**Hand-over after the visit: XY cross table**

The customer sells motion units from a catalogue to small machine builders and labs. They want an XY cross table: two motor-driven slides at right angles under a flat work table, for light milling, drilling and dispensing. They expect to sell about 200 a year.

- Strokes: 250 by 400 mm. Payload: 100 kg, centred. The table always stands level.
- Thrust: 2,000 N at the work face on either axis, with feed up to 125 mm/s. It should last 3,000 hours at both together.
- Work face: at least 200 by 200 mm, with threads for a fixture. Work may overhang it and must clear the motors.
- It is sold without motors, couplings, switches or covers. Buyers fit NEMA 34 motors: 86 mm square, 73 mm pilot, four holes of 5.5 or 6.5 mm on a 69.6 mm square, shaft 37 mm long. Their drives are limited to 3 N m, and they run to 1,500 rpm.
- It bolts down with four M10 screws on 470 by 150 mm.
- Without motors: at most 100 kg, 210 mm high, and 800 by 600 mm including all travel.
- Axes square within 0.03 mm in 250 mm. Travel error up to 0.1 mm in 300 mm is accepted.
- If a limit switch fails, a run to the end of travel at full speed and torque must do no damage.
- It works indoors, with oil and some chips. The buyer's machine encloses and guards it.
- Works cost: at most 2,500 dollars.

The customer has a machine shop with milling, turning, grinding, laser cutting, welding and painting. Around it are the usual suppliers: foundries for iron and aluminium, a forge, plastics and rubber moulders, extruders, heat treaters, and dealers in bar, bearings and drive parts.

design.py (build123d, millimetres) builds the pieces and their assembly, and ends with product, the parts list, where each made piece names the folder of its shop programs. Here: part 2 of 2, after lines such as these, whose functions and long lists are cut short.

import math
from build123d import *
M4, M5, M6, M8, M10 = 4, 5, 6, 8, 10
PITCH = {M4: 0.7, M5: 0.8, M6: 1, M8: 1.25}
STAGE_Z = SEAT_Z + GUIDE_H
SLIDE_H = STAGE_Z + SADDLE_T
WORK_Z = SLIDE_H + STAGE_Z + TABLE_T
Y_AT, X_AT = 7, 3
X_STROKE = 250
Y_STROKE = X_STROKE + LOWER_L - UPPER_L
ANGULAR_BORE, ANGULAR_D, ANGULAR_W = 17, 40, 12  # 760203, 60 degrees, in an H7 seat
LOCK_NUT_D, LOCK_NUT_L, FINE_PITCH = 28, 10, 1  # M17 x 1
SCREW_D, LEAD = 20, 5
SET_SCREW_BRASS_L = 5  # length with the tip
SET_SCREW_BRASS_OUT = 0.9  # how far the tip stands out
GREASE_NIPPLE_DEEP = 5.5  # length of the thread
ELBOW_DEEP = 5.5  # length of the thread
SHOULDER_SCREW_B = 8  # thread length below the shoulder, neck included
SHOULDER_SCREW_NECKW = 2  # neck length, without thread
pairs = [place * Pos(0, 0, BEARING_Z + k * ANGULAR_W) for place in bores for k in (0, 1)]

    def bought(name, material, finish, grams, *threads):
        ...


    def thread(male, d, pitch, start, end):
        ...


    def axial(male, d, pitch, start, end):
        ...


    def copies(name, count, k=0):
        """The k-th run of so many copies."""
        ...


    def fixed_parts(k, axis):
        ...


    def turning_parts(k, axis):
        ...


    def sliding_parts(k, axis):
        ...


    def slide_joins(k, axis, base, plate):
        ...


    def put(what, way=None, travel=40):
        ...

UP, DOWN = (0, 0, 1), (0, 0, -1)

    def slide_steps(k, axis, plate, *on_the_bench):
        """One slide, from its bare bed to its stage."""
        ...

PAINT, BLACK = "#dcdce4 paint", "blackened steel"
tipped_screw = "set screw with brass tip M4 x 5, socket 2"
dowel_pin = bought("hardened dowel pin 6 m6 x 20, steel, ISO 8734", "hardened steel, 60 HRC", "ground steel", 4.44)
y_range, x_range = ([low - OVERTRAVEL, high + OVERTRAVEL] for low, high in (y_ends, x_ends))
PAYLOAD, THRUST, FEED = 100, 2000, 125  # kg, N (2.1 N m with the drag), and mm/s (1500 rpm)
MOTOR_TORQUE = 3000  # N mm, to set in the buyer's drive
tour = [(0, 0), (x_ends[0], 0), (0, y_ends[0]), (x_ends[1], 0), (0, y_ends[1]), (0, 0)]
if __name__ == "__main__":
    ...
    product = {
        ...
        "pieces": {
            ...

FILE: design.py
            "Lock nut": bought("precision bearing lock nut M17x1, 28 x 10", "steel", BLACK, 28, axial(False, ANGULAR_BORE, FINE_PITCH, 0, LOCK_NUT_L),
                               thread(False, M4, PITCH[M4], [0, LOCK_NUT_D / 2, LOCK_NUT_L / 2], [0, ANGULAR_BORE / 2, LOCK_NUT_L / 2])),
            "Set screw": bought(tipped_screw, "steel, 45H", BLACK, 0.25, axial(True, M4, PITCH[M4], SET_SCREW_BRASS_OUT, SET_SCREW_BRASS_L)),
            "Set screw tip": bought(tipped_screw, "brass", "brass", 0.046),
            "Carriage nipple": bought("grease nipple M6, DIN 71412 A, straight", "zinc steel", "zinc steel", 3.1, axial(True, M6, PITCH[M6], -GREASE_NIPPLE_DEEP, 0)),
            "Nut nipple": bought("grease nipple M6, DIN 71412 C, 90 degrees", "zinc steel", "zinc steel", 8.3, axial(True, M6, PITCH[M6], -ELBOW_DEEP, 0)),
            "Buffer screw": bought("shoulder screw 5 x 4, M4, 12.9", "alloy steel 12.9", BLACK, 3.1, axial(True, M4, PITCH[M4], -SHOULDER_SCREW_NECKW, -SHOULDER_SCREW_B)),
            **{name: dowel_pin for name in ("Bed dowel", "Block dowel", "Saddle dowel")},
            # The cap screws are of class 12.9
            **{name: {"bought": "ISO4762 M6x25", "finish": BLACK} for name in ("Y rail screw", "X rail screw", "Block screw", "Bracket screw")},
            **{name: {"bought": "ISO4762 M6x20", "finish": BLACK} for name in ("Flange screw", "Support screw", "Stop block screw")},
            "Carriage screw": {"bought": "ISO4762 M6x16", "finish": BLACK},
            "Bed screw": {"bought": "ISO4762 M8x20", "finish": BLACK},
            "Cover screw": {"bought": "ISO4762 M5x12", "finish": BLACK},
        },
        "bodies": {
            "base": ["Lower bed-1", *fixed_parts(0, "Y")],
            "y screw": turning_parts(0, "Y"),
            "saddle": ["Saddle-1", "Upper bed-1", *copies("Saddle dowel", 2), *copies("Bed screw", 4), *sliding_parts(0, "Y"), *fixed_parts(1, "X")],
            "x screw": turning_parts(1, "X"),
            "table": ["Table-1", *sliding_parts(1, "X")],
        },
        "joins": [*slide_joins(0, "Y", "Lower bed-1", "Saddle-1"), *slide_joins(1, "X", "Upper bed-1", "Table-1"),
                  *[[pin, "Saddle-1", "press"] for pin in copies("Saddle dowel", 2)]],
        "joints": [
            {"name": "y", "type": "slide", "on": "base", "moves": "saddle", "at": [0, Y_AT, STAGE_Z], "axis": [0, 1, 0], "range": y_range},
            {"name": "x", "type": "slide", "on": "saddle", "moves": "table", "at": [X_AT, Y_AT, SLIDE_H + STAGE_Z], "axis": [1, 0, 0], "range": x_range},
            {"name": "y screw", "type": "hinge", "on": "base", "moves": "y screw", "at": pairs[1].position, "axis": [0, 1, 0]},
            {"name": "x screw", "type": "hinge", "on": "saddle", "moves": "x screw", "at": pairs[3].position, "axis": [1, 0, 0]},
        ],
        "stops": [
            {"joint": "y", "at": y_range[1], "between": ["Nut block-1", "Buffer-1"]},
            {"joint": "y", "at": y_range[0], "between": ["Nut block-1", "Buffer-2"]},
            {"joint": "x", "at": x_range[0], "between": ["Nut block-2", "Buffer-3"]},
            {"joint": "x", "at": x_range[1], "between": ["Nut block-2", "Buffer-4"]},
        ],
        "couples": [
            {"follows": "y screw", "drive": "y", "ratio": -360 / LEAD, "between": ["Y ball screw-1", "Y ball nut-1"], "unit": True},
            {"follows": "x screw", "drive": "x", "ratio": -360 / LEAD, "between": ["X ball screw-1", "X ball nut-1"], "unit": True},
        ],
        # Before tightening, the fitter cramps each master rail to its shoulder and clocks the second rail to it, holds each stage's ledge
        # against the master carriages, and runs the stage up to the bracket, where the screw centres the nut block.
        # Last he swings the upper bed about its pivot dowel until X runs true to a granite square, and tightens the bed screws
        # with the table at each end of its stroke. These steps only put the pieces in place
        "order": [
            put("Lower bed-1"),
            *slide_steps(0, "Y", "Saddle-1", put(copies("Saddle dowel", 2), UP)),
            put("Upper bed-1", UP),
            put(copies("Bed screw", 4), UP, 60),
            *slide_steps(1, "X", "Table-1"),
        ],
        "show": [{"move": {"x": x, "y": y}, "seconds": round(max(abs(x - u), abs(y - v)) / FEED, 2), "steady": True} for (u, v), (x, y) in zip(tour, tour[1:])],
        "tools": [{"on": "Table-1", "at": [X_AT, Y_AT, WORK_Z], "payload_kg": PAYLOAD}],
        "carries": [{"on": ["Table-1"], "newtons": round(9.81 * PAYLOAD)}],
        "stands": False,  # in use it is bolted to the buyer's machine
        "mounted": ["Lower bed-1"],
        "spec": {
            "grams": 85000,
            "work": [{"drive": f"{axis} screw", "by": "motor", "out": axis, "travel": stroke, "newtons": THRUST, "rated": MOTOR_TORQUE}
                     for axis, stroke in (("y", Y_STROKE), ("x", X_STROKE))],
            "loads": [{"on": "Table-1", "newtons": THRUST, "way": way, "at": [X_AT, Y_AT, WORK_Z]} for way in ([1, 0, 0], [0, 1, 0])],
            "mates": [["Motor bracket-1", "NEMA 34"], ["Motor bracket-2", "NEMA 34"]],
        },
    }
